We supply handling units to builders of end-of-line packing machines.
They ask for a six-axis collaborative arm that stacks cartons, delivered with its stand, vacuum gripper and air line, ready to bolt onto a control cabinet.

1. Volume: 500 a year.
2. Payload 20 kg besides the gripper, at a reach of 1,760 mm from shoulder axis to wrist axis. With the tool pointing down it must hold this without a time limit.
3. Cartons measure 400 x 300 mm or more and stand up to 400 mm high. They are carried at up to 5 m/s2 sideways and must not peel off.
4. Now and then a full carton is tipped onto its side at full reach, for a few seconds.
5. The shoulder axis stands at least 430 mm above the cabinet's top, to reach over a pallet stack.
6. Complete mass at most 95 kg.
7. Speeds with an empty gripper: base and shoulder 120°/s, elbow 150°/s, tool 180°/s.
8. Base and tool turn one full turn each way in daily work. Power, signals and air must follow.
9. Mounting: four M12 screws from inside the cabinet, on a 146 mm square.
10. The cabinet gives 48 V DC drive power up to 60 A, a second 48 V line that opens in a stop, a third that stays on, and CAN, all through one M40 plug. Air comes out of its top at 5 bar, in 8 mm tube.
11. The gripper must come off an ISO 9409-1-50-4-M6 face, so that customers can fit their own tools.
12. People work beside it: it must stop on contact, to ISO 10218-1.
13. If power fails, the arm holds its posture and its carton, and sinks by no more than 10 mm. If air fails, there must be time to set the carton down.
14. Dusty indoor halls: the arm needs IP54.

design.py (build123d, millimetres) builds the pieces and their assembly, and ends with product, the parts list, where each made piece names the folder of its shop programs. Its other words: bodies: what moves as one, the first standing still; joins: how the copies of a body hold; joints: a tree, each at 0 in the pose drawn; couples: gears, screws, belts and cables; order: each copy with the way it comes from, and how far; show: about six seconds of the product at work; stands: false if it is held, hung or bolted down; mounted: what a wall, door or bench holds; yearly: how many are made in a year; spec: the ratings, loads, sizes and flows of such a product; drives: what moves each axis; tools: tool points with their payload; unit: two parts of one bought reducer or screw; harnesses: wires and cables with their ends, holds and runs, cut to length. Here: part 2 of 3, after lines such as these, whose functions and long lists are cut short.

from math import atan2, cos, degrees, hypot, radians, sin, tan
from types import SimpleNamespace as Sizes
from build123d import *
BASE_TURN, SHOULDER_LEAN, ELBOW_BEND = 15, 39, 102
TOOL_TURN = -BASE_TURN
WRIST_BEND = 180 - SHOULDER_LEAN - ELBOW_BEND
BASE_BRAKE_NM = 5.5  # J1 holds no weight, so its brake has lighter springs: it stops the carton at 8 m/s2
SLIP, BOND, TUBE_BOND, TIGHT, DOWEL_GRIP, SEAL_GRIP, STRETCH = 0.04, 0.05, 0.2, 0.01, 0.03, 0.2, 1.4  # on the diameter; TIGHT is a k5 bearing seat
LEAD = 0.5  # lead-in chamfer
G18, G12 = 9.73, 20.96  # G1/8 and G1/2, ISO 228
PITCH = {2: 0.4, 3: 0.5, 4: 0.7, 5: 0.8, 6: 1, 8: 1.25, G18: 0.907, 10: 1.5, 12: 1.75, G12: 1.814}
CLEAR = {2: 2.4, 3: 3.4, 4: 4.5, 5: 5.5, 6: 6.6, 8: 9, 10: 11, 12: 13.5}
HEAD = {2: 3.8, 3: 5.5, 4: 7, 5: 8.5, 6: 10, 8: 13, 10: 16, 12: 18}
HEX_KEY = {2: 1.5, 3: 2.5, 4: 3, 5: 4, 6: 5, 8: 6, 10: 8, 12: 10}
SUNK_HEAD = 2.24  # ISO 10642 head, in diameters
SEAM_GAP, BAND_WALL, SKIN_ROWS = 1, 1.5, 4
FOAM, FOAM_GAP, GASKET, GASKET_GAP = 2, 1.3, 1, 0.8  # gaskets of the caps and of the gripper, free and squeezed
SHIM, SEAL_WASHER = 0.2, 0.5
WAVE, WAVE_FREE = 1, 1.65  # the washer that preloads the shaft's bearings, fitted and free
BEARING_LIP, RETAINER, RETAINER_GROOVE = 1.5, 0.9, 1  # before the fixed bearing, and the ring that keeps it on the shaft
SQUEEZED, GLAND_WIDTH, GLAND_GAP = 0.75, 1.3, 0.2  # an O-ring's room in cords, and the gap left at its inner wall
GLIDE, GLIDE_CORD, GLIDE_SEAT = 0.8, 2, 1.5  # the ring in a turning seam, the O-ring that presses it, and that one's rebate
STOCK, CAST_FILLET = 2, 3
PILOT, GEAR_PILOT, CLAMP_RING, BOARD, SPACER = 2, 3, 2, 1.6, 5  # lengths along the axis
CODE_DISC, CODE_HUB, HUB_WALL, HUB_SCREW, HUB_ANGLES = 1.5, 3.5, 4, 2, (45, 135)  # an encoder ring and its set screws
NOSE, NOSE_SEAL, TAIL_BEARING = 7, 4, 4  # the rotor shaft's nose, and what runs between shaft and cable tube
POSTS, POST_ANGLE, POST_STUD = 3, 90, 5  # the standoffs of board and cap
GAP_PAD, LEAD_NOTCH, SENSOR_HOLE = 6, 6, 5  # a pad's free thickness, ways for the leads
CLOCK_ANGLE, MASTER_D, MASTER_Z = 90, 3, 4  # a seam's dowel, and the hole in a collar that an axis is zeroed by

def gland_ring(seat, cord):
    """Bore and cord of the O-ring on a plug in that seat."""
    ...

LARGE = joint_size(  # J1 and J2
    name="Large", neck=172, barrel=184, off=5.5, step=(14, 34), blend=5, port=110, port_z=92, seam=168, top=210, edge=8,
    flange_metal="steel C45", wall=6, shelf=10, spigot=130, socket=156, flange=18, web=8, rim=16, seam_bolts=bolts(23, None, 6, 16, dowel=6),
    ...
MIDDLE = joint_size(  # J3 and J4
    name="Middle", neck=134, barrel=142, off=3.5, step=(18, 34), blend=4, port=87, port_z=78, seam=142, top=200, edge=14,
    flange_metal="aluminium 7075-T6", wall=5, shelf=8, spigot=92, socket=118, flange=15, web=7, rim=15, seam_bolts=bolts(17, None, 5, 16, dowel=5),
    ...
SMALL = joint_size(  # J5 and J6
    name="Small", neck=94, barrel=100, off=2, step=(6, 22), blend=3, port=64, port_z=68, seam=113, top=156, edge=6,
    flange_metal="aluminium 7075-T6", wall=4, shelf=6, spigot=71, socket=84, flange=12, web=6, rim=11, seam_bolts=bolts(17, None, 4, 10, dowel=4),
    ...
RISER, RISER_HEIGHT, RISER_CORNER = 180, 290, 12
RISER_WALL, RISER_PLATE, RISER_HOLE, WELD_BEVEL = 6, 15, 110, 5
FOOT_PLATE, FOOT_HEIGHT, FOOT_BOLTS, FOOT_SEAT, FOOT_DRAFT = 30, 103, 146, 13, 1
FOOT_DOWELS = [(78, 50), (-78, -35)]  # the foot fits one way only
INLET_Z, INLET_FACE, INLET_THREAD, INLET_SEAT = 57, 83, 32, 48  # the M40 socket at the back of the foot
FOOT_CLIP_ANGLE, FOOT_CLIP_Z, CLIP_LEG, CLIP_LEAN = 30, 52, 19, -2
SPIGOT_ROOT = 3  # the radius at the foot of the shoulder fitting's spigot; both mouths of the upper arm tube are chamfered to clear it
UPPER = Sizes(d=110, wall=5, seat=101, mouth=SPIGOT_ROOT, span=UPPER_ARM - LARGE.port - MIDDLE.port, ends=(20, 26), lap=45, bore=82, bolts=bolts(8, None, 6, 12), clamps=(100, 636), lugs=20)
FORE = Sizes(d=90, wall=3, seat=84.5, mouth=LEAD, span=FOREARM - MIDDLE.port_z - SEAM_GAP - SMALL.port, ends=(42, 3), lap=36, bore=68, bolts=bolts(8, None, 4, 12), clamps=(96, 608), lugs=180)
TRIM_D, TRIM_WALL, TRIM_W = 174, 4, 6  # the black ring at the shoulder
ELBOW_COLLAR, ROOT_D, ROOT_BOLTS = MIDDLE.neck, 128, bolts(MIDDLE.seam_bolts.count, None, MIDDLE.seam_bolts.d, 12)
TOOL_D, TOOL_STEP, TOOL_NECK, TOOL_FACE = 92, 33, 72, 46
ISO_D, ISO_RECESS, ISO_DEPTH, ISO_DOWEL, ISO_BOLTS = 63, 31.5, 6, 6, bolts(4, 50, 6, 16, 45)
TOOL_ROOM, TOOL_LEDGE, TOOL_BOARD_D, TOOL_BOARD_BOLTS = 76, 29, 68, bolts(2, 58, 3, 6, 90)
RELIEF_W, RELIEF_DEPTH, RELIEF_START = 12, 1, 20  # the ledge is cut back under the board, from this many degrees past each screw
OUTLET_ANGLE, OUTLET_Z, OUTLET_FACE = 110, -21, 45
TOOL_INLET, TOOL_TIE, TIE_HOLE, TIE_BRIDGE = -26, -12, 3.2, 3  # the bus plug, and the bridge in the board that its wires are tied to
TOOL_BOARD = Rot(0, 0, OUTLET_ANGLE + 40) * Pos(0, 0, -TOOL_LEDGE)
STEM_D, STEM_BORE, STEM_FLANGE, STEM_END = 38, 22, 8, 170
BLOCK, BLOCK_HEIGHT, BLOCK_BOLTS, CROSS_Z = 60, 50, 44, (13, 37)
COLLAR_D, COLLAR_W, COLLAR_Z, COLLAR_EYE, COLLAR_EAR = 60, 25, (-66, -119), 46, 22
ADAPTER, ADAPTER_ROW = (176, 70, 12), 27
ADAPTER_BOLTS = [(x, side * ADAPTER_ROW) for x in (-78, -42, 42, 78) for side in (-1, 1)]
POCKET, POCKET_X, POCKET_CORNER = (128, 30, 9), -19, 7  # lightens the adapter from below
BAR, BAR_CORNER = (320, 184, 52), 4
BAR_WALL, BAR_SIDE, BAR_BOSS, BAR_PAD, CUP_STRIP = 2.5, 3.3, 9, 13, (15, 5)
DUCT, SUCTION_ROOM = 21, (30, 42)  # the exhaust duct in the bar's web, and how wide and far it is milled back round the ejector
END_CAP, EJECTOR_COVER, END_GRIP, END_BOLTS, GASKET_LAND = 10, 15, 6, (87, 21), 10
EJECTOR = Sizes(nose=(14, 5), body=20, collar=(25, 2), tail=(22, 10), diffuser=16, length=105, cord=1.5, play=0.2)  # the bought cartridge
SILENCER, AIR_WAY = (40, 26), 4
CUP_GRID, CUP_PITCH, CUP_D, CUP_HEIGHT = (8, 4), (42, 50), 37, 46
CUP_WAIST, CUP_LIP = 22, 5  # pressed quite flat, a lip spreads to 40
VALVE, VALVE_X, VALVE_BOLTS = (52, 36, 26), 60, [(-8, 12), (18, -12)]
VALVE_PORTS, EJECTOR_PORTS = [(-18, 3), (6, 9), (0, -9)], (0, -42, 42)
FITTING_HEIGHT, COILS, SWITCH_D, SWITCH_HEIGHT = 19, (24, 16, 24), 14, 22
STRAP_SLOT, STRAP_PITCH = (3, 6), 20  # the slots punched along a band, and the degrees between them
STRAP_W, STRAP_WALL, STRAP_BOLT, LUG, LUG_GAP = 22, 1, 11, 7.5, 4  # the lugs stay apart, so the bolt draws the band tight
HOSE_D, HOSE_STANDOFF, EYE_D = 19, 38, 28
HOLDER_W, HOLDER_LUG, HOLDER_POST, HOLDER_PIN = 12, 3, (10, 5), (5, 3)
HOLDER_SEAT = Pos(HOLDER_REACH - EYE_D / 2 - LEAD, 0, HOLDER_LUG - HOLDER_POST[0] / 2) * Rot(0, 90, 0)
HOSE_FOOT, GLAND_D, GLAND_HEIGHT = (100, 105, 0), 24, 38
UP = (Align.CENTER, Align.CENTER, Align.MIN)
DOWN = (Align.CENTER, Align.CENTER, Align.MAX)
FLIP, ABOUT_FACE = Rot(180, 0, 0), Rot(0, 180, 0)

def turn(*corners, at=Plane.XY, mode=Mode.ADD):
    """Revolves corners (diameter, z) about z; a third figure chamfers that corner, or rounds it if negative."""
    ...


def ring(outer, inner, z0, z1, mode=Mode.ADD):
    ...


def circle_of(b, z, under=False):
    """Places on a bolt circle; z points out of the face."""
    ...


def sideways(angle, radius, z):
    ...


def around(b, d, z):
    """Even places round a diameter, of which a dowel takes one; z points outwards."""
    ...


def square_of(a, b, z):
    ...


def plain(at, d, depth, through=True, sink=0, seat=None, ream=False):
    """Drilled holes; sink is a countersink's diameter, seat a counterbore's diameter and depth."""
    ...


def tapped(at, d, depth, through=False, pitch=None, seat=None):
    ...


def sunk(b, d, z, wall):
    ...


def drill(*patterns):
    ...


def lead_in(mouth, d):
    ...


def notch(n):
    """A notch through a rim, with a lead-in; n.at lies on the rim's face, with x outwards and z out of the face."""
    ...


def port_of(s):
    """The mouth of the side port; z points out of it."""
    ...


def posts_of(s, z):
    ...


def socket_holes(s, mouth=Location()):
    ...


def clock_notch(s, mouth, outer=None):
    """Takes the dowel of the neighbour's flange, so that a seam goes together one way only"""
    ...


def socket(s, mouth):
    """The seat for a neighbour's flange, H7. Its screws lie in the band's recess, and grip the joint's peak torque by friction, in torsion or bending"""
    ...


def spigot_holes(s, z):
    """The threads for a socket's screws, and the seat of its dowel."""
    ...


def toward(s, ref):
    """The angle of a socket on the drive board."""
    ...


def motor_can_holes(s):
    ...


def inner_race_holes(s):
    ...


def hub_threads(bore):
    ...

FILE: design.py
def riser_plate_holes():
    return (tapped(square_of(FOOT_BOLTS, FOOT_BOLTS, RISER_PLATE), 12, RISER_PLATE, through=True),
            plain([Pos(x, y, RISER_PLATE) for x, y in FOOT_DOWELS], 8 - DOWEL_GRIP, RISER_PLATE, ream=True))


def make_riser_plate():
    with BuildPart() as part:
        with BuildSketch():
            RectangleRounded(RISER, RISER, RISER_CORNER)
            Circle(RISER_HOLE / 2, mode=Mode.SUBTRACT)
        extrude(amount=RISER_PLATE)
        chamfer(part.faces().sort_by(Axis.Z)[0].outer_wire().edges(), WELD_BEVEL)  # the groove that the weld fills
        drill(*riser_plate_holes())
    return part.part


def foot_radius(z):
    return LARGE.neck / 2 + (FOOT_HEIGHT - LARGE.flange - z) * tan(radians(FOOT_DRAFT))


def foot_bore(z):
    return LARGE.socket - 3 * STOCK + 2 * (FOOT_HEIGHT - z) * tan(radians(2 * FOOT_DRAFT))


def foot_casting(stock=0):
    top = FOOT_HEIGHT + stock
    with BuildPart() as casting:
        with BuildSketch(Plane.XY.offset(-stock)):
            RectangleRounded(RISER, RISER, RISER_CORNER)
        extrude(amount=FOOT_PLATE + stock, taper=FOOT_DRAFT)
        turn((0, FOOT_PLATE - 1), (RISER - 1.5, FOOT_PLATE - 1), (RISER - 1.5, FOOT_PLATE), (2 * foot_radius(FOOT_PLATE), FOOT_PLATE, -2), (2 * foot_radius(top), top), (0, top))
        turn((0, -stock), (foot_bore(-stock), -stock), (foot_bore(top), top), (0, top), mode=Mode.SUBTRACT)
    return casting.part


def foot_holes():
    clip_z = FOOT_CLIP_Z + CLIP_LEG
    return Sizes(bolts=plain(square_of(FOOT_BOLTS, FOOT_BOLTS, FOOT_PLATE), CLEAR[12], FOOT_PLATE, seat=(20, FOOT_SEAT)),
                 dowels=plain([Pos(x, y, 0) * FLIP for x, y in FOOT_DOWELS], 8, 12, through=False, ream=True),
                 inlet=tapped([sideways(90, INLET_FACE + 4, INLET_Z)], INLET_THREAD, 14, through=True, pitch=1.5, seat=(INLET_SEAT, 4)),
                 clip=tapped([sideways(FOOT_CLIP_ANGLE, foot_radius(clip_z), clip_z)], 5, 11, through=True))


def make_foot():
    with BuildPart() as part:
        add(foot_casting())
        socket(LARGE, Pos(0, 0, FOOT_HEIGHT))
        drill(*vars(foot_holes()).values())
    return part.part


# ---- Link tubes and their fittings; a fitting's z runs from the joint's face into the tube
def tube_holes(link):
    return [sunk(link.bolts, link.d, z, link.wall) for z in (link.ends[0] + link.lap / 2, link.span - link.ends[1] - link.lap / 2)]


def link_tube(link):
    """Stock tube, bored at both ends for its fittings."""
    start, end, bore, depth = link.ends[0], link.span - link.ends[1], link.d - 2 * link.wall, link.lap + 1
    with BuildPart() as part:
        turn((link.seat, start, link.mouth), (link.d, start), (link.d, end), (link.seat, end, link.mouth), (link.seat, end - depth), (bore, end - depth), (bore, start + depth), (link.seat, start + depth))
        drill(*tube_holes(link))
    return part.part


def make_upper_arm_tube():
    return link_tube(UPPER)


def make_forearm_tube():
    return link_tube(FORE)


def lap(link, end):
    """The corners of the spigot that is bonded into the tube"""
    d, z = link.seat - TUBE_BOND, link.ends[end]
    return (d, z), (d, z + link.lap, 1), (link.bore, z + link.lap, 1)


def lap_holes(link, end):
    return tapped(around(link.bolts, link.seat, link.ends[end] + link.lap / 2), link.bolts.d, (link.seat - link.bore) / 2 + 1, through=True)


def plug_end(s):
    """The corners of the spigot that sits in a housing's port"""
    return (s.socket - 2 * s.rim, -s.flange, 1), (s.socket - SLIP, -s.flange, LEAD), (s.socket - SLIP, 0)


def make_shoulder_fitting():
    s, seat = LARGE, TRIM_D - 2 * TRIM_WALL
    root, *spigot = lap(UPPER, 0)
    with BuildPart() as part:
        turn(*plug_end(s), (seat, 0, LEAD), (seat, TRIM_W), (s.neck, TRIM_W), (s.neck, TRIM_W + 5, -3), (UPPER.d + 8, UPPER.ends[0]), (*root, -SPIGOT_ROOT), *spigot,
             (UPPER.bore, 12), (s.socket - 2 * s.rim, 2))
        drill(*spigot_holes(s, -s.flange / 2), lap_holes(UPPER, 0))
    return part.part


def make_trim_ring():
    with BuildPart() as part:
        ring(TRIM_D, TRIM_D - 2 * TRIM_WALL - STRETCH, 0, TRIM_W)
    return part.part


def make_elbow_fitting():
    s = MIDDLE
    with BuildPart() as part:
        turn(*plug_end(s), (ELBOW_COLLAR, 0, LEAD), (ELBOW_COLLAR, 8, -2), (UPPER.d, 16, -12), (UPPER.d, UPPER.ends[1]), *lap(UPPER, 1),
             (UPPER.bore, 30), (s.socket - 2 * s.rim, 24))
        drill(*spigot_holes(s, -s.flange / 2), lap_holes(UPPER, 1))
    return part.part


def forearm_root_holes():
    return sunk(MIDDLE.seam_bolts, ROOT_D, MIDDLE.flange / 2, (ROOT_D - MIDDLE.socket) / 2), lap_holes(FORE, 0)


def forearm_root_notch():
    return clock_notch(MIDDLE, ABOUT_FACE, ROOT_D)


def make_forearm_root():
    s = MIDDLE
    with BuildPart() as part:
        turn((s.socket - 16, s.flange), (s.socket, s.flange), (s.socket, 0, LEAD), (ROOT_D, 0, LEAD), (ROOT_D, 19, -3), (FORE.d, 30, -14), (FORE.d, FORE.ends[0]),
             *lap(FORE, 0), (FORE.bore, 30))
        drill(*forearm_root_holes())
        notch(forearm_root_notch())
    return part.part


def make_wrist_fitting():
    s = SMALL
    with BuildPart() as part:
        turn(*plug_end(s), (s.neck, 0, 0.3), (s.neck, FORE.ends[1], 1), *lap(FORE, 1), (FORE.bore, FORE.ends[1]), (s.socket - 2 * s.rim, 0))
        drill(*spigot_holes(s, -s.flange / 2), lap_holes(FORE, 1))
    return part.part


# ---- Tool flange
def tool_flange_holes():
    s = SMALL
    return Sizes(seam=sunk(s.seam_bolts, TOOL_D, -SEAM_GAP - s.flange / 2, (TOOL_D - s.socket) / 2),
                 bolts=tapped(circle_of(ISO_BOLTS, -TOOL_FACE, under=True), ISO_BOLTS.d, 10),
                 dowel=plain([Pos(ISO_BOLTS.circle / 2, 0, -TOOL_FACE) * FLIP], ISO_DOWEL, 8, through=False, ream=True),
                 board=tapped([TOOL_BOARD * at for at in circle_of(TOOL_BOARD_BOLTS, 0)], 3, 6),
                 outlet=tapped([sideways(OUTLET_ANGLE, TOOL_D / 2, OUTLET_Z)], 8, 9, through=True, pitch=1, seat=(13, TOOL_D / 2 - OUTLET_FACE)))


def tool_flange_notch():
    return clock_notch(SMALL, Pos(0, 0, -SEAM_GAP), TOOL_D)


def tool_flange_relief():
    """Two arcs that leave a boss at each of the board's screws, and keep its vias off the metal."""
    b, pitch = TOOL_BOARD_BOLTS, 360 / TOOL_BOARD_BOLTS.count
    with BuildSketch(Plane(TOOL_BOARD)) as relief:
        with BuildLine(mode=Mode.PRIVATE):
            arcs = [CenterArc((0, 0), b.circle / 2, b.start + k * pitch + RELIEF_START, pitch - 2 * RELIEF_START) for k in range(b.count)]
        for arc in arcs:
            SlotArc(arc, RELIEF_W)
    return relief.sketch


def tool_flange_blank():
    s, floor, well, relief = SMALL, -SEAM_GAP - SMALL.flange, -TOOL_LEDGE - 5, -TOOL_LEDGE - RELIEF_DEPTH
    with BuildPart() as part:
        turn((0, well), (38, well), (38, relief), (52, relief), (52, -TOOL_LEDGE), (TOOL_ROOM, -TOOL_LEDGE), (TOOL_ROOM, floor), (s.socket, floor),
             (s.socket, -SEAM_GAP, LEAD), (TOOL_D, -SEAM_GAP, LEAD), (TOOL_D, -TOOL_STEP, 3), (TOOL_NECK, -TOOL_STEP), (TOOL_NECK, ISO_DEPTH - TOOL_FACE, 1),
             (ISO_D, ISO_DEPTH - TOOL_FACE), (ISO_D, -TOOL_FACE, LEAD), (ISO_RECESS, -TOOL_FACE, LEAD), (ISO_RECESS, ISO_DEPTH - TOOL_FACE), (0, ISO_DEPTH - TOOL_FACE))
    return part.part


def make_tool_flange():
    with BuildPart() as part:
        add(tool_flange_blank())
        extrude(tool_flange_relief(), RELIEF_DEPTH, dir=(0, 0, -1), mode=Mode.SUBTRACT)
        drill(*vars(tool_flange_holes()).values())
        notch(tool_flange_notch())
    return part.part


def make_tool_board():
    with BuildPart() as part:
        Cylinder(TOOL_BOARD_D / 2, BOARD, align=UP)
        drill(plain(circle_of(TOOL_BOARD_BOLTS, BOARD), 3.2, BOARD), plain([Pos(TOOL_TIE, side * (TIE_BRIDGE + TIE_HOLE) / 2, BOARD) for side in (1, -1)], TIE_HOLE, BOARD))
    return part.part


# ---- Gripper
def stem_holes():
    return (plain(circle_of(ISO_BOLTS, 0), CLEAR[ISO_BOLTS.d], STEM_FLANGE), plain([Pos(ISO_BOLTS.circle / 2, 0, 0)], ISO_DOWEL - DOWEL_GRIP, STEM_FLANGE, ream=True),
            tapped([sideways(90, STEM_D / 2, z - STEM_END) for z in CROSS_Z], 8, (STEM_D - STEM_BORE) / 2 + 1, through=True))


def make_stem():
    with BuildPart() as part:
        turn((STEM_BORE, 4, LEAD), (ISO_RECESS - SLIP, 4, LEAD), (ISO_RECESS - SLIP, 0), (TOOL_NECK, 0, LEAD), (TOOL_NECK, -STEM_FLANGE, LEAD),
             (STEM_D - SLIP, -STEM_FLANGE, -0.8), (STEM_D - SLIP, -STEM_END, 1), (STEM_BORE, -STEM_END, LEAD))
        drill(*stem_holes())
    return part.part


def stem_block_holes():
    return (plain(square_of(BLOCK_BOLTS, BLOCK_BOLTS, BLOCK_HEIGHT), CLEAR[6], BLOCK_HEIGHT, seat=(11, 20)),
            plain([sideways(90, BLOCK / 2, z) for z in CROSS_Z], CLEAR[8], (BLOCK - STEM_D) / 2 + 1))


def make_stem_block():
    with BuildPart() as part:
        with BuildSketch():
            RectangleRounded(BLOCK, BLOCK, 4)
            Circle(STEM_D / 2, mode=Mode.SUBTRACT)
        extrude(amount=BLOCK_HEIGHT)
        chamfer(part.faces().sort_by(Axis.Z)[-1].inner_wires()[0].edges(), LEAD)
        drill(*stem_block_holes())
    return part.part


def collar_screw():
    return Pos(-STEM_D / 2 - 8, COLLAR_EAR / 2, COLLAR_W / 2) * Rot(-90, 0, 0)


def hose_collar_holes():
    """A pinch screw across the slit, with flats for its head and nut."""
    return [plain([at * Pos(0, 0, 12)], CLEAR[5], 12 + COLLAR_EAR / 2, seat=(14, 12)) for at in (collar_screw(), collar_screw() * Pos(0, 0, -COLLAR_EAR) * FLIP)]


def make_hose_collar():
    with BuildPart() as part:
        with BuildSketch() as plan:
            Circle(COLLAR_D / 2)
            with Locations((COLLAR_EYE / 2, 0)):
                SlotCenterToCenter(COLLAR_EYE, EYE_D)
            with Locations((-COLLAR_D / 2, 0)):
                Rectangle(8, COLLAR_EAR)
            fillet([v for v in plan.vertices() if abs(Vector(v).length - COLLAR_D / 2) < 0.01 and abs(v.Y) > 1], 5)
            Circle(STEM_D / 2, mode=Mode.SUBTRACT)
            with Locations((COLLAR_EYE, 0)):
                Circle(HOSE_D / 2, mode=Mode.SUBTRACT)
            with Locations((-COLLAR_D / 2, 0)):
                Rectangle(COLLAR_D / 2, 6, mode=Mode.SUBTRACT)
        extrude(amount=COLLAR_W)
        drill(*hose_collar_holes())
    return part.part


def adapter_holes():
    top = ADAPTER[2]
    return (plain([Pos(x, y, top) for x, y in ADAPTER_BOLTS], CLEAR[5], top, seat=(10, 3)), tapped(square_of(BLOCK_BOLTS, BLOCK_BOLTS, top), 6, top, through=True),
            tapped([Pos(VALVE_X + x, y, top) for x, y in VALVE_BOLTS], 4, top, through=True))


def adapter_pocket():
    with BuildSketch() as pocket:
        with Locations((POCKET_X, 0)):
            RectangleRounded(*POCKET[:2], POCKET_CORNER)
    return pocket.sketch


def make_adapter_plate():
    with BuildPart() as part:
        with BuildSketch():
            RectangleRounded(*ADAPTER[:2], 6)
        extrude(amount=ADAPTER[2])
        extrude(adapter_pocket(), POCKET[2], mode=Mode.SUBTRACT)
        drill(*adapter_holes())
    return part.part


def bar_end(way, out=0):
    """The middle of an end of the gripper's bar, whose underside is z = 0; z points outwards and x across."""
    return Plane((way * (BAR[0] / 2 + out), 0, BAR[2] / 2), x_dir=(0, way, 0), z_dir=(way, 0, 0)).location


def end_bolts(z):
    """In the corners, the adapter's pads and the foot of the web: the middle stays free above, for the air."""
    x, y = END_BOLTS
    return [Pos(u, y, z) for u in (-x, -ADAPTER_ROW, ADAPTER_ROW, x)] + [Pos(u, -y, z) for u in (x, 0, -x)]


def bar_section():
    """The extrusion: two vacuum chambers beside a web that carries the exhaust duct, with bosses for the end screws, a strip for each row of cups and two pads for the adapter's blind threads."""
    _, w, h = BAR
    with BuildSketch() as chamber:
        Rectangle(w - 2 * BAR_SIDE, h - 2 * BAR_WALL)
        Rectangle(BAR_WALL, h, mode=Mode.SUBTRACT)
        Circle(DUCT / 2 + BAR_WALL, mode=Mode.SUBTRACT)
        with Locations(*end_bolts(0)):
            Rectangle(BAR_BOSS, BAR_BOSS, mode=Mode.SUBTRACT)
        with Locations((0, -h / 2)), GridLocations(CUP_PITCH[1], 0, CUP_GRID[1], 1):
            Rectangle(CUP_STRIP[0], 2 * CUP_STRIP[1], mode=Mode.SUBTRACT)
        with Locations((-ADAPTER_ROW, h / 2), (ADAPTER_ROW, h / 2)):
            Rectangle(BAR_BOSS + 1, 2 * BAR_PAD, mode=Mode.SUBTRACT)
        fillet(chamber.vertices(), 1)
    with BuildSketch() as section:
        RectangleRounded(w, h, BAR_CORNER)
        with GridLocations(w, 0, 2, 1):
            Rectangle(1.6, 12, mode=Mode.SUBTRACT)
        add(chamber.sketch, mode=Mode.SUBTRACT)
        Circle(DUCT / 2, mode=Mode.SUBTRACT)
    return section.sketch


def cup_places():
    return [at * FLIP for at in GridLocations(*CUP_PITCH, *CUP_GRID).local_locations]


def gripper_bar_holes():
    return Sizes(cups=tapped(cup_places(), G18, CUP_STRIP[1], through=True), adapter=tapped([Pos(x, y, BAR[2]) for x, y in ADAPTER_BOLTS], 5, 8.5),
                 ends=tapped([bar_end(way) * at for way in (1, -1) for at in end_bolts(0)], 4, 12),
                 ejector=plain([bar_end(1)], EJECTOR.tail[0], SUCTION_ROOM[1] + EJECTOR.tail[1] + 2, through=False, seat=SUCTION_ROOM))  # H8; the chambers meet in its room


def make_gripper_bar():
    with BuildPart() as part:
        extrude(bar_end(-1) * bar_section(), BAR[0], dir=(1, 0, 0))
        drill(*vars(gripper_bar_holes()).values())
        lead_in(bar_end(1, -SUCTION_ROOM[1]), EJECTOR.tail[0])
    return part.part


def make_end_gasket():
    inner, outer = SUCTION_ROOM[0] / 2, BAR[1] / 2 - GASKET_LAND
    with BuildPart() as part:
        with BuildSketch():
            RectangleRounded(*BAR[1:], BAR_CORNER)
            with GridLocations(inner + outer, 0, 2, 1):
                RectangleRounded(outer - inner, BAR[2] - 2 * GASKET_LAND, BAR_CORNER, mode=Mode.SUBTRACT)
            Circle(DUCT / 2, mode=Mode.SUBTRACT)
            with Locations(*end_bolts(0)):
                Circle(CLEAR[4] / 2, mode=Mode.SUBTRACT)
        extrude(amount=GASKET)
    return part.part


def end_holes(thickness):
    return plain(end_bolts(thickness), CLEAR[4], thickness, seat=(8, thickness - END_GRIP))


def end_plate(thickness):
    with BuildSketch() as outline:
        RectangleRounded(*BAR[1:], BAR_CORNER)
    extrude(outline.sketch, thickness)
    chamfer(edges().group_by(Axis.Z)[-1], 1)
    drill(end_holes(thickness))


def exhaust_port():
    return tapped([Pos(0, 0, END_CAP)], G12, END_CAP, through=True)


def make_end_cap():
    with BuildPart() as part:
        end_plate(END_CAP)
        drill(exhaust_port())
    return part.part


def ejector_cover_holes():
    """Three ports on top. Compressed air goes down to the seat of the ejector's nose; blow-off and vacuum switch each open into a chamber"""
    air, *others = [Pos(x, BAR[2] / 2, EJECTOR_COVER / 2) * Rot(-90, 0, 0) for x in EJECTOR_PORTS]
    return Sizes(ports=tapped([air, *others], G18, 8), ways=plain([air, *others], AIR_WAY, BAR[2] / 2, through=False),
                 windows=plain([Pos(at.position.X, 0, 0) * FLIP for at in others], 2 * AIR_WAY, EJECTOR_COVER - 4, through=False),
                 seat=plain([FLIP], EJECTOR.nose[0], EJECTOR_COVER - 4, through=False))


def make_ejector_cover():
    with BuildPart() as part:
        end_plate(EJECTOR_COVER)
        drill(*vars(ejector_cover_holes()).values())
        lead_in(FLIP, EJECTOR.nose[0])
    return part.part


# ---- Bought fittings and fasteners
def make_band_clamp(link):
    r = link.d / 2
    with BuildPart() as part:
        with BuildSketch():
            Circle(r + STRAP_WALL)
            with Locations((r + STRAP_BOLT - 3, 0)):
                RectangleRounded(2 * STRAP_BOLT - 2, LUG_GAP + 2 * LUG, 1.5)
            Circle(r, mode=Mode.SUBTRACT)
            with Locations((r, 0)):
                Rectangle(r, LUG_GAP, mode=Mode.SUBTRACT)
        extrude(amount=STRAP_W / 2, both=True)
        with Locations((r + STRAP_BOLT, 0, 0)):
            Cylinder(CLEAR[6] / 2, 4 * LUG, rotation=(90, 0, 0), mode=Mode.SUBTRACT)
        with Locations(*[Rot(0, 0, angle) * Pos(r, 0, 0) for angle in range(2 * STRAP_PITCH, 360 - STRAP_PITCH, STRAP_PITCH)]):
            Box(4 * STRAP_WALL, *STRAP_SLOT, mode=Mode.SUBTRACT)
    return part.part


def make_hose_clip():
    """A P-clip, with its screw at the origin and its eye towards +x."""
    with BuildPart() as part:
        with BuildSketch(Plane.XZ):
            with Locations((-6, 0)):
                Rectangle(CLIP_LEG + 6, 2, align=Align.MIN)
            with Locations((CLIP_LEG, HOSE_D / 2 + 2)):
                Circle(HOSE_D / 2 + 1.5)
                Circle(HOSE_D / 2, mode=Mode.SUBTRACT)
        extrude(amount=6, both=True)
        drill(plain([Pos(0, 0, 2)], CLEAR[5], 2))
    return part.part


def make_hose_holder():
    """The foot of a swivel holder: a lug with its screw at the origin, and a post towards +x. The swivel's teeth aren't drawn"""
    with BuildPart() as part:
        with BuildSketch():
            Circle(HOLDER_W / 2)
            Rectangle(HOLDER_SEAT.position.X - 1, HOLDER_W, align=(Align.MIN, Align.CENTER))
        extrude(amount=HOLDER_LUG)
        with BuildSketch(Plane(HOLDER_SEAT)):
            RectangleRounded(HOLDER_POST[0], HOLDER_W, 2)
        extrude(amount=-HOLDER_POST[1])
        with Locations(HOLDER_SEAT):
            Cylinder(HOLDER_PIN[0] / 2, HOLDER_PIN[1], align=UP)
        drill(plain([Pos(0, 0, HOLDER_LUG)], CLEAR[6], HOLDER_LUG))
    return part.part


def make_hose_eye():
    """The holder's eye, which grips the conduit along z; its foot is towards -x."""
    foot = Pos(-EYE_D / 2 - LEAD, 0, 0) * Rot(0, -90, 0)
    with BuildPart() as part:
        Cylinder(EYE_D / 2, HOLDER_W)
        with Locations(foot):
            Cylinder(HOLDER_POST[0] / 2, HOLDER_POST[1], align=DOWN)
        Hole(HOSE_D / 2)
        drill(plain([foot], *HOLDER_PIN))
    return part.part


def ejector_seals():
    """For the O-rings on nose and tail: the seat's diameter and the station."""
    return dict(nose=(EJECTOR.nose[0], GASKET_GAP + EJECTOR.nose[1] / 2), tail=(EJECTOR.tail[0], -SUCTION_ROOM[1] - EJECTOR.tail[1] / 2))

def make_ejector():
    """A plug-in cartridge; z = 0 is the bar's end. Air enters its nose, draws through the windows of both stages and leaves by the diffuser.
    Its nozzles are plain bores, and the non-return flaps behind the windows are left out"""
    e, tip, stop = EJECTOR, GASKET_GAP + EJECTOR.nose[1], -SUCTION_ROOM[1]
    nose, tail, end = e.nose[0] - e.play, e.tail[0] - e.play, tip - e.length
    with BuildPart() as part:
        turn((6, tip), (nose, tip, LEAD), (nose, GASKET_GAP - e.play), (e.body, GASKET_GAP - e.play), (e.body, stop + e.collar[1]), (e.collar[0], stop + e.collar[1]),
             (e.collar[0], stop), (tail, stop), (tail, stop - e.tail[1], LEAD), (e.diffuser, stop - e.tail[1]), (e.diffuser, end), (e.diffuser - 3, end),
             (8, stop), (8, -4), (2.2, -4), (2.2, -2), (6, 0))
        for d, z in ejector_seals().values():
            ring(d, d - 2 * SQUEEZED * e.cord, z - GLAND_WIDTH * e.cord / 2, z + GLAND_WIDTH * e.cord / 2, mode=Mode.SUBTRACT)
        with BuildSketch(Plane.YZ):
            with Locations((0, stop / 2)), GridLocations(0, 16, 1, 2):
                SlotOverall(12, 6, rotation=90)
        extrude(amount=e.body, both=True, mode=Mode.SUBTRACT)
    return part.part


def make_vacuum_switch():
    with BuildPart() as part:
        with BuildSketch():
            RegularPolygon(6.5, 6, major_radius=False)
        extrude(amount=5)
        turn((0, -6), (G18, -6, LEAD), (G18, 5), (SWITCH_D, 5), (SWITCH_D, SWITCH_HEIGHT, -2), (0, SWITCH_HEIGHT))
    return part.part


def make_silencer():
    """Open from end to end, so that carton dust passes. Its felt lining is one with its shell"""
    d, length = SILENCER
    with BuildPart() as part:
        with BuildSketch():
            RegularPolygon(13.5, 6, major_radius=False)
        extrude(amount=6)
        turn((0, 1 - END_CAP), (G12, 1 - END_CAP, 1), (G12, 6), (d, 6, -2), (d, length, -2), (0, length))
        drill(plain([Pos(0, 0, length)], 14, length + END_CAP))
    return part.part


def valve_ports():
    return tapped([Pos(x, y, VALVE[2]) for x, y in VALVE_PORTS], G18, 8, through=True)


def make_valve():
    with BuildPart() as part:
        Box(*VALVE, align=UP)
        fillet(part.edges().filter_by(Axis.Z), 2)
        drill(valve_ports(), plain([Pos(x, y, VALVE[2]) for x, y in VALVE_BOLTS], CLEAR[4], VALVE[2], seat=(8, 9)))
    return part.part


def make_valve_coil():
    with BuildPart() as part:
        Box(*COILS, align=(Align.MIN, Align.CENTER, Align.CENTER))
        fillet(part.edges().filter_by(Axis.X), 3)
    return part.part


def make_conduit_gland():
    with BuildPart() as part:
        with BuildSketch():
            RegularPolygon(GLAND_D / 2 + 1, 6, major_radius=False)
        extrude(amount=8)
        turn((0, 0), (GLAND_D, 0), (GLAND_D, GLAND_HEIGHT, 2), (0, GLAND_HEIGHT))
        drill(plain([Pos(0, 0, GLAND_HEIGHT)], 5.5, GLAND_HEIGHT, seat=(8, 16)))
    return part.part


def make_push_in_fitting(tube):
    with BuildPart() as part:
        with BuildSketch():
            RegularPolygon(6.5, 6, major_radius=False)
        extrude(amount=5)
        turn((0, -6), (G18, -6, LEAD), (G18, 0), (12.4, 0), (12.4, 16), (10, 16), (10, 17.5), (12.4, 17.5), (12.4, FITTING_HEIGHT), (0, FITTING_HEIGHT))
        drill(plain([Pos(0, 0, FITTING_HEIGHT)], 4.5, FITTING_HEIGHT + 6, seat=(tube, 16)))
    return part.part


def make_cup_nipple():
    with BuildPart() as part:
        with BuildSketch():
            RegularPolygon(7, 6, major_radius=False)
        extrude(amount=4)
        turn((0, -5), (G18, -5, LEAD), (G18, 0), (8, 0), (8, 11), (12, 11), (9, 13), (0, 13))  # the cup is buttoned over its barb
        drill(plain([Pos(0, 0, 13)], 4, 18))
    return part.part


def make_suction_cup():
    folds = [(18, 4), (20, 9), (CUP_D - 1, 19), (CUP_D - 1, 22), (CUP_WAIST, 27), (CUP_WAIST, 28), (CUP_D - 1, 33), (CUP_D - 1, 36), (CUP_WAIST, CUP_HEIGHT - CUP_LIP), (CUP_D, CUP_HEIGHT)]
    with BuildPart() as part:
        turn((8, 4), *folds, *[(d - 4, z) for d, z in folds[:1:-1]], (16, 11), (8, 11))
    return part.part


def make_panel_socket(thread, length, flats, barrel, height, tail=0):
    with BuildPart() as part:
        with BuildSketch():
            RegularPolygon(flats / 2, 6, major_radius=False)
        extrude(amount=3)
        turn((0, -length), (thread, -length, LEAD), (thread, 0), (barrel, 3), (barrel, height, LEAD), (barrel - 3, height), (barrel - 3, height / 2), (0, height / 2))
        if tail:  # the tab that its wires are tied to
            with Locations((8, 0, -length)):
                Box(2, 6, tail, align=DOWN)
    return part.part


def make_tool_plug():
    """An angled M8 plug; its cable leaves towards +x."""
    with BuildPart() as part:
        turn((8, 0), (11, 0), (11, 7), (9.5, 7), (9.5, 18, -2), (0, 18), (0, 5), (8, 5))
        with Locations(Pos(0, 0, 12) * Rot(0, 90, 0)):
            Cylinder(3.5, 16, align=UP)
    return part.part


def standoff_thread(length):
    return tapped([Pos(0, 0, length)], 3, min(length - 1, 8), through=True)


def make_standoff(length):
    with BuildPart() as part:
        with BuildSketch():
            RegularPolygon(2.75, 6, major_radius=False)
        extrude(amount=length)
        Cylinder(1.5, POST_STUD, align=DOWN)
        drill(standoff_thread(length))
    return part.part


def make_cap_screw(d, length):
    with BuildPart() as part:
        turn((0, -length), (d, -length), (d, 0), (HEAD[d], 0), (HEAD[d], d, d / 10), (0, d))
        with BuildSketch(Plane.XY.offset(d)):
            RegularPolygon(HEX_KEY[d] / 2, 6, major_radius=False)
        extrude(amount=-0.55 * d, mode=Mode.SUBTRACT)
    return part.part


def make_sunk_screw(d, length):
    with BuildPart() as part:
        turn((0, -length), (d, -length), (d, (1 - SUNK_HEAD) * d / 2), (SUNK_HEAD * d, 0), (0, 0))
        with BuildSketch():
            RegularPolygon(HEX_KEY[d - 1] / 2, 6, major_radius=False)
        extrude(amount=-0.4 * d, mode=Mode.SUBTRACT)
    return part.part


def make_washer(outer, inner, thickness):
    with BuildPart() as part:
        ring(outer, inner, 0, thickness)
    return part.part


def make_set_screw(d, length):
    with BuildPart() as part:
        Cylinder(d / 2, length, align=DOWN)
        with BuildSketch():
            RegularPolygon(d / 4, 6, major_radius=False)
        extrude(amount=-0.4 * d, mode=Mode.SUBTRACT)
    return part.part


def make_lock_nut(d, flats, hexagon, height):
    with BuildPart() as part:
        with BuildSketch():
            RegularPolygon(flats / 2, 6, major_radius=False)
            Circle(d / 2, mode=Mode.SUBTRACT)
        extrude(amount=hexagon)
        ring(0.94 * flats, d, hexagon, height)
    return part.part


def make_dowel(d, length):
    with BuildPart() as part:
        Cylinder(d / 2, length, align=UP)
        chamfer(part.edges().filter_by(GeomType.CIRCLE), LEAD)
    return part.part


# ---- Frames. A joint's frame is its housing's; its output frame turns with its flange.
GAP = Pos(0, 0, SEAM_GAP)
FLOOR = Rot(0, 0, -BASE_TURN)
FOOT = FLOOR * Pos(0, 0, RISER_HEIGHT)
OUT1 = FOOT * Pos(0, 0, FOOT_HEIGHT) * GAP
J1 = OUT1 * Rot(0, 0, BASE_TURN)
OUT2 = J1 * port_of(LARGE) * GAP
J2 = OUT2 * Rot(0, 0, SHOULDER_LEAN - 180)
SHOULDER_END = J2 * port_of(LARGE)
ELBOW_END = SHOULDER_END * Pos(0, 0, UPPER.span) * ABOUT_FACE
J3 = ELBOW_END * port_of(MIDDLE).inverse()
OUT3 = J3 * Rot(0, 0, ELBOW_BEND - 180)
J4 = OUT3 * GAP.inverse() * port_of(MIDDLE).inverse()
OUT4 = J4
ROOT_END = OUT4 * GAP.inverse() * ABOUT_FACE
WRIST_END = ROOT_END * Pos(0, 0, FORE.span) * ABOUT_FACE
J5 = WRIST_END * port_of(SMALL).inverse()
OUT5 = J5 * Rot(0, 0, 180 - WRIST_BEND)
J6 = OUT5 * GAP.inverse() * port_of(SMALL).inverse()
OUT6 = J6 * Rot(0, 0, 180 + TOOL_TURN)
TOOL = OUT6 * Pos(0, 0, -TOOL_FACE)
ADAPTER_TOP = TOOL * Pos(0, 0, -STEM_END)
BAR_BOTTOM = ADAPTER_TOP * Pos(0, 0, -ADAPTER[2] - BAR[2])

# ---- The parts list: every copy with its place and body, its joins and its step of assembly
# Screws without a lock nut go in with medium threadlocker, which also seals the threads that run through a wall.
# The seams' screws are class 10.9, tightened crosswise: M6 to 11 N m (10 kN), M5 to 6.5 N m (7 kN), M4 to 3.2 N m (4.3 kN).
GREY, BLACK, BRIGHT = "#8f9492 paint", "#17191a paint", "aluminium"
pieces, places, joins, order = {}, {}, [], []
bodies = {name: [] for name in ("base", "shoulder", "upper arm", "elbow", "forearm", "wrist", "tool")}


def point(frame, *xyz):
    return [round(v, 3) for v in (frame * Pos(*xyz or (0, 0, 0))).position]


def way(frame, *xyz):
    return [round(v, 6) for v in (frame * Pos(*xyz or (0, 0, 1))).position - frame.position]


def listed(name, entry, body, ats):
    pieces[name] = entry
    first = len(places.setdefault(name, [])) + 1
    places[name] += ats
    names = [f"{name}-{first + k}" for k in range(len(ats))]
    bodies.setdefault(body, []).extend(names)
    return names if len(names) > 1 else names[0]


def made(name, material, finish, body, *ats):
    return listed(name, {"folder": name.lower().replace(" ", "_"), "material": material, "finish": finish}, body, ats)


def bought(name, sold_as, material, finish, grams, body, *ats, **more):
    return listed(name, {"bought": sold_as, "material": material, "finish": finish, "grams": grams, **more}, body, ats)


def threads(*patterns):
    return [{"male": False, "d": h.tap, "pitch": h.pitch, "from": point(at), "to": point(at, 0, 0, -h.tap_depth)} for h in patterns for at in h.at]


def stud(d, length, pitch=None):
    return [{"male": True, "d": d, "pitch": pitch or PITCH[d], "from": [0, 0, 0], "to": [0, 0, -length]}]


def put(names, frame=None, travel=0):
    """A step: the copies come along the frame's z, from behind it if travel is negative."""
    step = {"put": [names] if isinstance(names, str) else list(names)}
    return step if frame is None else {**step, "from": way(frame, 0, 0, travel / abs(travel)), "travel": abs(travel)}


def group(name, *steps):
    order.append({"group": name, "steps": list(steps)})
    return "@" + name


def screws(d, length, body, frame, ats):
    """Socket cap screws that go in side by side; gives their step."""
    names = listed(f"Screw M{d}x{length}", {"bought": f"ISO4762 M{d}x{length}", "finish": "zinc steel"}, body, [frame * at for at in ats])
    return put(names, frame * ats[0], length + 5)


def seam_screws(b, body, frame, ats):
    """Countersunk screws that go in radially; gives a step for each."""
    finish = "zinc steel" if b is SMALL.seam_bolts else "blackened steel"
    names = listed(f"Sunk screw M{b.d}x{b.length}", {"bought": f"ISO10642 M{b.d}x{b.length}", "finish": finish}, body, [frame * at for at in ats])
    return [put(name, frame * at, b.length + 5) for name, at in zip(names, ats)]


def standoffs(length, body, frame, ats):
    names = bought(f"Standoff M3x{length}", f"brass board standoff M3, {length} long, stud {POST_STUD}", "brass", "brass", round(0.22 * length, 1),
                   body, *[frame * at for at in ats], threads=stud(3, POST_STUD) + threads(standoff_thread(length)))
    return put(names, frame, 10)


def close_socket(s, body, mouth):
    """The ring of screws of a socket, and the band over them."""
    band = made(f"{s.name} seam band", "rubber EPDM", "#8f9492 plastic", body, mouth)
    return [*seam_screws(s.seam_bolts, body, mouth, socket_holes(s).at), {"put": [band], "in_place": "opened"}]  # a closed ring, stretched on over the collar


def shim(s, face, body, at):
    outer, inner, b = s.shims[face]
    return bought(f"{s.name} {face} shim", f"diamond-coated friction shim {SHIM}, for {b.count} M{b.d} on {b.circle}", "steel", "nickel", round((outer**2 - inner**2) / 900, 1), body, at)


def o_ring(s, gland, body, at):
    bore, cord = s.o_rings[gland]
    return listed(f"{s.name} {gland} O-ring", {"bought": f"ORING {bore:g}x{cord:g}", "material": "rubber NBR"}, body, [at])


def encoder_ring(name, sold_as, s, bore, body, at, frame):
    """The steps of an encoder ring, which comes along the frame's z, and of its set screws."""
    holes = hub_threads(bore)
    disc = bought(name, sold_as, "stainless steel 420", "blackened steel", s.grams["ring"], body, at, threads=threads(holes))
    size, ats = f"M{HUB_SCREW}x{HUB_WALL}", [at * hole * Pos(0, 0, -SLIP / 4) for hole in holes.at]
    grubs = listed(f"Set screw {size}", {"bought": f"ISO4026 {size}"}, body, ats)
    return [put(disc, frame, 20), *[put(grub, place, 8) for grub, place in zip(grubs, ats)]]


def seam_dowel(s, body, spigot, mouth):
    """The dowel in a spigot that sits in the socket at mouth; gives its step."""
    d = s.seam_bolts.dowel
    at = mouth * sideways(CLOCK_ANGLE, s.socket / 2 - d - 1, -s.flange / 2)
    dowel = listed(f"{s.name} seam dowel", {"bought": f"ISO2338 {d}x{2 * d}"}, body, [at])
    joins.append([dowel, spigot, "press"])
    return put(dowel, at, 2 * d)


def build_joint(name, s, at, out, fixed, output, brake=None):
    """One joint, built aside. at and fixed are its housing's frame and body; out and output its flange's. brake: the name and torque of a brake of its own."""
    n, g, rotor = s.name, s.grams, f"{name} rotor"
    brake_name, brake_nm = brake or (f"{n} brake", s.brake_nm)
    z = lambda station: at * Pos(0, 0, station)
    gear = f"strain wave reducer, high-torque hollow cup set {s.gear}, {s.ratio} to 1, {s.gear_nm} N m average, with O-ring grooves"
    motor = f"frameless torque motor {s.stator} x {s.stack}, bore {s.rotor_bore}, {s.motor_nm} N m, 48 V, {s.rpm} rpm, {s.amps} A, with thermistor"
    roller = f"sealed crossed roller bearing {s.bore} x {s.bearing_d} x {s.bearing_w}, bolted, for gear size {s.gear}, static {s.static_kn} kN, tilting {s.static_kn * s.race // 2} N m"
    ball = f"thin section bearing {s.journal} x {s.ball_d} x {s.ball_w}, radial, C3"
    tail = f"thin section bearing {s.tube} x {s.tail_d} x {TAIL_BEARING}, radial, shielded"
    brake = f"spring-applied hollow brake {brake_nm} N m, 48 V, bore {s.seat}, {s.brake_d} x {s.brake_w}"
    encoder = f"dual absolute magnetic encoder {s.code_d}, two rings on set-screw hubs and reader, 19 and 20 bit, 3.3 V"

    shell = made(f"{n} housing", "aluminium A356", GREY, fixed, at)
    case = made(f"{n} gear case", "aluminium 6061-T6", BRIGHT, fixed, at)
    plate = made(f"{n} front plate", "aluminium 6061-T6", BRIGHT, fixed, at)
    can = made(f"{n} motor can", "aluminium 6061-T6", BRIGHT, fixed, at)
    carrier = made(f"{n} board carrier", "aluminium 6061-T6", BRIGHT, fixed, at)
    shaft = made(f"{n} rotor shaft", "steel C45", "bright steel", rotor, at)
    flange = made(f"{n} output flange", s.flange_metal, "blackened steel" if s is LARGE else BRIGHT, output, out)
    tube = made(f"{n} cable tube", "steel C45", "bright steel", output, out)
    washer = made(f"{n} clamp ring", "stainless steel 304", "stainless steel", output, out * Pos(0, 0, s.cup_z + s.boss))
    board = made(s.board, "FR4", "green", fixed, z(s.board_z))
    outer = bought(f"{n} output bearing outer ring", roller, "bearing steel", "ground steel", g["outer"], fixed, at)
    inner = bought(f"{n} output bearing inner ring", roller, "bearing steel", "ground steel", g["inner"], output, out, threads=threads(*inner_race_holes(s)))
    spline = bought(f"{n} circular spline", gear, "cast iron", "grey steel", g["spline"], fixed, at)
    cup = bought(f"{n} flexspline", gear, "alloy steel", "bright steel", g["cup"], output, out)
    cam = bought(f"{n} wave generator", gear, "bearing steel", "bright steel", g["cam"], rotor, at)
    stator = bought(f"{n} stator", motor, "laminated silicon steel", "steel", g["stack"], fixed, at)
    windings = bought(f"{n} windings", motor, "copper, potted", "copper", g["windings"], fixed, at)
    magnets = bought(f"{n} magnet rotor", motor, "steel ring with neodymium magnets", "nickel", g["rotor"], rotor, z(s.stack_z))
    races = bought(f"{n} shaft bearing outer ring", ball, "bearing steel", "ground steel", g["ball"], fixed, z(s.front_z), z(s.rear_z))
    cones = bought(f"{n} shaft bearing inner ring", ball, "bearing steel", "ground steel", g["ball"], rotor, z(s.front_z), z(s.rear_z))
    seal = bought(f"{n} shaft seal", f"rotary shaft seal {s.journal} x {s.seal_d} x {s.seal_w}, type A, FKM", "rubber FKM", "black rubber", s.seal_d // 8, fixed, z(s.seal_z))
    nose_seal = bought(f"{n} nose seal", f"rotary shaft seal {s.tube} x {s.nose_seal_d} x {NOSE_SEAL}, type A, FKM", "rubber FKM", "black rubber", s.tube // 10, rotor, z(s.nose_z))
    tail_race = bought(f"{n} tail bearing outer ring", tail, "bearing steel", "ground steel", s.tail_d // 9, rotor, z(s.tail_z - TAIL_BEARING))
    tail_cone = bought(f"{n} tail bearing inner ring", tail, "bearing steel", "ground steel", s.tail_d // 9, output, z(s.tail_z - TAIL_BEARING))
    lead_at, sensor_at = (at * holes.at[0] for holes in motor_can_holes(s)[2:])
    liner = bought(f"{n} lead bush", f"cable bushing for a {s.lead_hole} mm hole", "PA6", "black plastic", 0.2, fixed, lead_at)
    eyelet = bought(f"{n} sensor lead bush", f"cable bushing for a {SENSOR_HOLE} mm hole", "PA6", "black plastic", 0.1, fixed, sensor_at)
    mouth = bought(f"{n} mouth bush", f"cable bushing for a {s.tube_bore} mm hole", "PA6", "black plastic", 0.3, output, z(s.board_z + BOARD))
    pads = bought(f"{n} gap pad", f"thermal pad {s.pad[0]} x {s.pad[1]} x {GAP_PAD}, 6 W/mK, very soft, self-adhesive", "silicone rubber", "#7fa6c9 plastic", round(s.pad[0] * s.pad[1] * GAP_PAD / 330, 1),
                  fixed, *[at * Rot(0, 0, toward(s, "J3") + side * s.pad[3]) * Pos(s.pad[2], 0, s.deck_z) for side in (1, -1)])
    keys = bought(f"{n} key", f"parallel key DIN 6885 A {s.key[0]} x {s.key[0]} x {s.key[1]}", "steel C45", "bright steel", round(s.key[0] ** 2 * s.key[1] / 135, 1), rotor,
                  *[at * sideways(0, s.seat / 2 - s.key[2], station) for station in s.key_z])
    clip = bought(f"{n} circlip", f"shaft circlip DIN 471 {s.seat} x {s.clip[1]}, groove {s.clip[0]} x {s.clip[1] + 0.1}", "spring steel", "blackened spring steel", s.seat // 8,
                  rotor, z(s.spline_z - s.clip[1]), flexible=True)
    retainer = bought(f"{n} retaining ring", f"lugless shaft circlip, light duty, {s.journal} x {RETAINER}, groove {s.retainer[0]} x {RETAINER_GROOVE}", "spring steel", "blackened spring steel", s.journal // 15,
                      rotor, z(s.brake_z), flexible=True)
    wave = bought(f"{n} wave washer", f"wave spring washer for a {s.ball_d} mm bearing, strip {s.wave[0]}, {s.wave[1]} waves, free {WAVE_FREE}, fitted {WAVE}, {s.wave[2]} N", "spring steel",
                  "blackened spring steel", round(s.wave[0] * s.ball_d**2 / 900, 1), fixed, z(s.wave_z - (WAVE_FREE - WAVE) / 2), flexible=True)
    seals = Sizes(hub=o_ring(s, "hub", output, z(PILOT + s.gland_h / 2)), case=o_ring(s, "case", fixed, z(s.bearing_w + s.gland_h / 2)),
                  front=o_ring(s, "spline", fixed, z(s.spline_z - SHIM + s.gland_h / 2)), back=o_ring(s, "spline", fixed, z(s.plate_z - s.gland_h / 2)),
                  seam=o_ring(s, "seam", fixed, z((GLIDE - SEAM_GAP + GLIDE_SEAT) / 2)))
    glide = made(f"{n} seam ring", "acetal (POM)", "#8f9492 plastic", fixed, z(-SEAM_GAP))
    shims = Sizes(flange=shim(s, "flange", output, out * Pos(0, 0, -SEAM_GAP)), cup=shim(s, "cup", output, out * Pos(0, 0, s.bearing_w)),
                  shelf=shim(s, "shelf", fixed, z(s.shelf_z)), spline=shim(s, "spline", fixed, z(s.spline_z - SHIM)))
    coil = bought(brake_name, brake, "steel", "zinc steel", g["brake"], fixed, at)
    disc = bought(f"{brake_name} disc", brake, "steel", "dark grey paint", g["disc"], rotor, at)
    motor_ring = encoder_ring(f"{n} motor encoder ring", encoder, s, s.seat - 1, rotor, z(s.tail_z) * FLIP, at)  # against the shaft's shoulder
    output_ring = encoder_ring(f"{n} output encoder ring", encoder, s, s.tube - 1, output, z(s.output_ring_z), at)  # set to its air gap by a gauge on the carrier
    reader = bought(f"{n} encoder reader", encoder, "FR4", "#1d3f8a plastic", s.post_circle // 4, fixed, z(s.reader_z))

    joins.extend([[stator, can, "glue"], [magnets, shaft, "glue"], [tail_race, shaft, "glue"], [liner, can, "glue"], [eyelet, can, "glue"], [mouth, tube, "glue"],
                  [tube, flange, "glue"],  # it cures with the tube's tail in its bearing, and the two come out as one
                  [cones[0], shaft, "press"], [cones[1], shaft, "press"], [seal, plate, "press"], [nose_seal, shaft, "press"], *([pad, carrier, "glue"] for pad in pads)])
    # The rear bearing locates the rotor both ways. The front one slides, and its wave washer keeps the rotor against the rear stop.
    spindle = group(f"{name} spindle", put(shaft), put(magnets, at, -80), put([races[0], cones[0]], at, -60), put([tail_race, tail_cone], at, 15), put(nose_seal, at, -15))
    drive = group(f"{name} motor", put(can), put(liner, lead_at, 10), put(eyelet, sensor_at, 10), put([stator, windings], at, -60), put(spindle, at, -100),
                  put([races[1], cones[1]], at, 40), put(retainer, at, 30),
                  put(group(f"{name} front plate", put(plate), put(seal, at, -15), put(wave, at, 15)), at, -60),
                  *[put(key, at * sideways(0, 0, 0), 10) for key in keys], put(cam, at, -40), put(clip, at, -10))
    bearing = group(f"{name} bearing", put([outer, inner]), put(shims.cup, at, 10), put(cup, at, 20), put(washer, at, 60),
                    screws(s.cup_bolts.d, s.cup_bolts.length, output, out, circle_of(s.cup_bolts, s.cup_z + s.boss + CLAMP_RING)))
    hub = group(f"{name} flange", put(flange), seam_dowel(s, output, flange, out * GAP.inverse()), put(tube, at, 20), put(shims.flange, at, s.top), put(seals.hub, at, s.top))
    rigid = group(f"{name} spline", put(spline), put(seals.front, at, -10), put(seals.back, at, 10))
    whole = group(name, put(shell), put(shims.shelf, at, s.top), put(case, at, s.top), put(seals.case, at, -40), put(bearing, at, -100),
                  screws(s.ring_bolts.d, s.ring_bolts.length, fixed, at, circle_of(s.ring_bolts, s.ring_bolts.d + 0.5, under=True)),
                  put(shims.spline, at, s.top), put(rigid, at, s.top), put(drive, at, s.top),
                  screws(s.gear_bolts.d, s.gear_bolts.length, fixed, at, circle_of(s.gear_bolts, s.can_z + s.can_flange)),
                  put([coil, disc], at, 40), *motor_ring, put(carrier, at, 60),
                  screws(s.brake_bolts.d, s.brake_bolts.length, fixed, at, circle_of(s.brake_bolts, s.brake_end + s.deck_grip)),
                  put(seals.seam, at, -10), put(glide, at, -10), put(hub, at, -s.top),
                  screws(s.out_bolts.d, s.out_bolts.length, output, out, circle_of(s.out_bolts, -SEAM_GAP - s.web, under=True)),
                  put(reader, at, 30), screws(s.reader_bolts.d, s.reader_bolts.length, fixed, at, circle_of(s.reader_bolts, s.reader_z + BOARD)),
                  *output_ring, put(mouth, at, 10), standoffs(SPACER, fixed, at, posts_of(s, s.deck_z)), put(pads, at, 20), put(board, at, 20),
                  posts := standoffs(s.post, fixed, at, posts_of(s, s.board_z + BOARD)))
    return Sizes(name=name, s=s, at=at, fixed=fixed, output=output, rotor=rotor, whole=whole, shell=shell, board=board, stator=stator, windings=windings,
                 magnets=magnets, cam=cam, cup=cup, brake=coil, reader=reader, posts=posts["put"])


def dock(joint):
    """Screws what sits in a housing's side port."""
    order.extend(close_socket(joint.s, joint.fixed, joint.at * port_of(joint.s)))


def build_link(name, link, body, start, end, first, second, ports):
    """A tube with its two fittings and its band clamps. ports: the joints that the fittings plug into."""
    tube = made(f"{name} tube", "aluminium 6061-T6", BLACK, body, start)
    joins.extend([[first, tube, "glue"], [second, tube, "glue"]])
    clamps = [start * Rot(0, 0, link.lugs) * Pos(0, 0, station) for station in link.clamps]
    straps = bought(f"{name} band clamp", f"bolt band clamp {link.d} x {STRAP_W}, stainless", "stainless steel 304", "stainless steel", link.d, body, *clamps)
    joins.extend([strap, tube, "clamp"] for strap in straps)
    return clamps, group(name, put(tube), put(straps[0], start, -120), put(straps[1], end, -120), put(first, start, -60), put(second, end, -60),
                         *seam_screws(link.bolts, body, start, [at for h in tube_holes(link) for at in h.at]),
                         *[seam_dowel(s, body, fitting, at) for s, fitting, at in zip(ports, (first, second), (start, end)) if s])


AXES = j1, j2, j3, j4, j5, j6 = (
    build_joint("J1", LARGE, J1, OUT1, "shoulder", "base", ("Base brake", BASE_BRAKE_NM)), build_joint("J2", LARGE, J2, OUT2, "upper arm", "shoulder"),
    build_joint("J3", MIDDLE, J3, OUT3, "upper arm", "elbow"), build_joint("J4", MIDDLE, J4, OUT4, "elbow", "forearm"),
    build_joint("J5", SMALL, J5, OUT5, "forearm", "wrist"), build_joint("J6", SMALL, J6, OUT6, "wrist", "tool"))
upper_clamps, upper_arm = build_link("Upper arm", UPPER, "upper arm", SHOULDER_END, ELBOW_END, made("Shoulder fitting", "aluminium 6061-T6", GREY, "upper arm", SHOULDER_END),
                                   made("Elbow fitting", "aluminium 6061-T6", BLACK, "upper arm", ELBOW_END), (LARGE, MIDDLE))
fore_clamps, forearm = build_link("Forearm", FORE, "forearm", ROOT_END, WRIST_END, made("Forearm root", "aluminium 6061-T6", BLACK, "forearm", ROOT_END),
                                made("Wrist fitting", "aluminium 6061-T6", GREY, "forearm", WRIST_END), (None, SMALL))
trim = made("Trim ring", "rubber EPDM", "black rubber", "upper arm", SHOULDER_END)
upper_arm = group("Trimmed upper arm", put(upper_arm), {"put": [trim], "in_place": "opened"})  # a closed ring, stretched on

# Tool flange, with its board and M8 outlet
OUTLET = OUT6 * sideways(OUTLET_ANGLE, OUTLET_FACE, OUTLET_Z)
tool_flange = group(
    "Tool flange", put(made("Tool flange", "aluminium 6061-T6", BRIGHT, "tool", OUT6)),
    put(made("Tool board", "FR4", "green", "tool", OUT6 * TOOL_BOARD), OUT6, 40), screws(3, 6, "tool", OUT6 * TOOL_BOARD, circle_of(TOOL_BOARD_BOLTS, BOARD)),
    put(bought("Tool socket", "circular connector M8 B, 5 pins, panel, front mount, with O-ring and leads, 30 V, 3 A", "brass", "nickel", 6, "tool", OUTLET, threads=stud(8, 6, 1)), OUTLET, 15))

# Gripper
VALVE_AT = ADAPTER_TOP * Pos(VALVE_X, 0, 0)
ADAPTER_AT = ADAPTER_TOP * Pos(0, 0, -ADAPTER[2])
LEFT_END, RIGHT_END = (BAR_BOTTOM * bar_end(side, GASKET_GAP) for side in (-1, 1))
CUPS = [BAR_BOTTOM * at for at in cup_places()]
AIR_IN, *AIR_OUT = [VALVE_AT * at for at in valve_ports().at]
*AIR_TO, SWITCH_AT = [RIGHT_END * at for at in ejector_cover_holes().ports.at]
CUP = f"bellows suction cup {CUP_D} mm, 2.5 folds, silicone, G1/8 male with sealing ring and flow restrictor, 36 N at 0.6 bar"
TWIN_VALVE = "twin pneumatic solenoid valve, G1/8, 24 V DC 2 W, with a sensor terminal; suction 3/2, open at rest; blow-off 2/2, shut at rest"
nipples = bought("Cup nipple", CUP, "aluminium", "blackened steel", 4, "tool", *CUPS, threads=stud(G18, 5))
cups = bought("Suction cup", CUP, "silicone rubber", "#14509c plastic", 11, "tool", *CUPS)
EJECTOR_AT, SILENCER_AT = BAR_BOTTOM * bar_end(1), LEFT_END * exhaust_port().at[0]
CARTRIDGE = f"two-stage vacuum ejector cartridge {EJECTOR.tail[0]} x {EJECTOR.length}, plug-in, with non-return flaps; draws 290 L/min and 0.7 bar on 200 L/min at 5 bar"
ejector = group(
    "Ejector", put(bought("Ejector", CARTRIDGE, "PA6-GF30", "black plastic", 25, "tool", EJECTOR_AT)),
    *[{"put": [listed(f"Ejector {end} O-ring", {"bought": f"ORING {gland_ring(d, EJECTOR.cord)[0]:g}x{EJECTOR.cord:g}", "material": "rubber NBR"}, "tool", [EJECTOR_AT * Pos(0, 0, z)])],
       "in_place": "opened"} for end, (d, z) in ejector_seals().items()])  # closed rings, stretched into their grooves
gripper = group(
    "Gripper", put(made("Gripper bar", "aluminium 6063-T6", BRIGHT, "tool", BAR_BOTTOM)), put(ejector, EJECTOR_AT, EJECTOR.length),
    *[put(made("End gasket", "rubber NBR", "black rubber", "tool", BAR_BOTTOM * bar_end(side)), BAR_BOTTOM * bar_end(side), 10) for side in (-1, 1)],
    put(made("End cap", "acetal (POM)", "black plastic", "tool", LEFT_END), LEFT_END, 20),
    put(made("Ejector cover", "acetal (POM)", "black plastic", "tool", RIGHT_END), RIGHT_END, 20),
    *[screws(4, 16, "tool", end, end_bolts(END_GRIP)) for end in (LEFT_END, RIGHT_END)],
    put(bought("Vacuum switch", "vacuum switch G1/8 with O-ring and lead, 24 V DC, PNP, set to 0.6 bar", "stainless steel 304", "nickel", 15, "tool", SWITCH_AT, threads=stud(G18, 6)), TOOL, 15),
    put(bought("Silencer", "through-flow exhaust silencer G1/2, with sealing ring", "PA6", "black plastic", 25, "tool", SILENCER_AT, threads=stud(G12, END_CAP - 1)), LEFT_END, 15),
    put(made("Adapter plate", "aluminium 6061-T6", BRIGHT, "tool", ADAPTER_AT), TOOL, 20), screws(5, 16, "tool", ADAPTER_TOP, [Pos(x, y, -3) for x, y in ADAPTER_BOLTS]),
    put(made("Stem block", "aluminium 6061-T6", BRIGHT, "tool", ADAPTER_TOP), TOOL, 20), screws(6, 40, "tool", ADAPTER_TOP, square_of(BLOCK_BOLTS, BLOCK_BOLTS, BLOCK_HEIGHT - 20)),
    put([bought("Valve", TWIN_VALVE, "aluminium", BRIGHT, 110, "tool", VALVE_AT, threads=threads(valve_ports())),
         *bought("Valve coil", TWIN_VALVE, "copper, potted", "black plastic", 25, "tool", *[VALVE_AT * Pos(VALVE[0] / 2, side * VALVE[1] / 4, VALVE[2] / 2) for side in (1, -1)])], TOOL, 40),
    screws(4, 25, "tool", VALVE_AT, [Pos(x, y, VALVE[2] - 9) for x, y in VALVE_BOLTS]),
    *[put(bought(f"Push-in fitting {d} mm", f"push-in pneumatic fitting G1/8 with O-ring, {d} mm tube, straight, 10 bar", "brass", "nickel", 14, "tool", *ats, threads=stud(G18, 6)), TOOL, 15)
      for d, ats in ((8, [AIR_IN]), (6, AIR_OUT + AIR_TO))],
    *[put(pair, TOOL, -15) for pair in zip(nipples, cups)])

# Riser and foot; the plates are MAG welded through the tube's whole wall, in their bevels, and the seams ground flush
INLET = FOOT * sideways(90, INLET_FACE, INLET_Z)
plates = made("Riser plate", "mild steel S235", BLACK, "base", FLOOR * Pos(0, 0, RISER_PLATE) * FLIP, FOOT * Pos(0, 0, -RISER_PLATE))
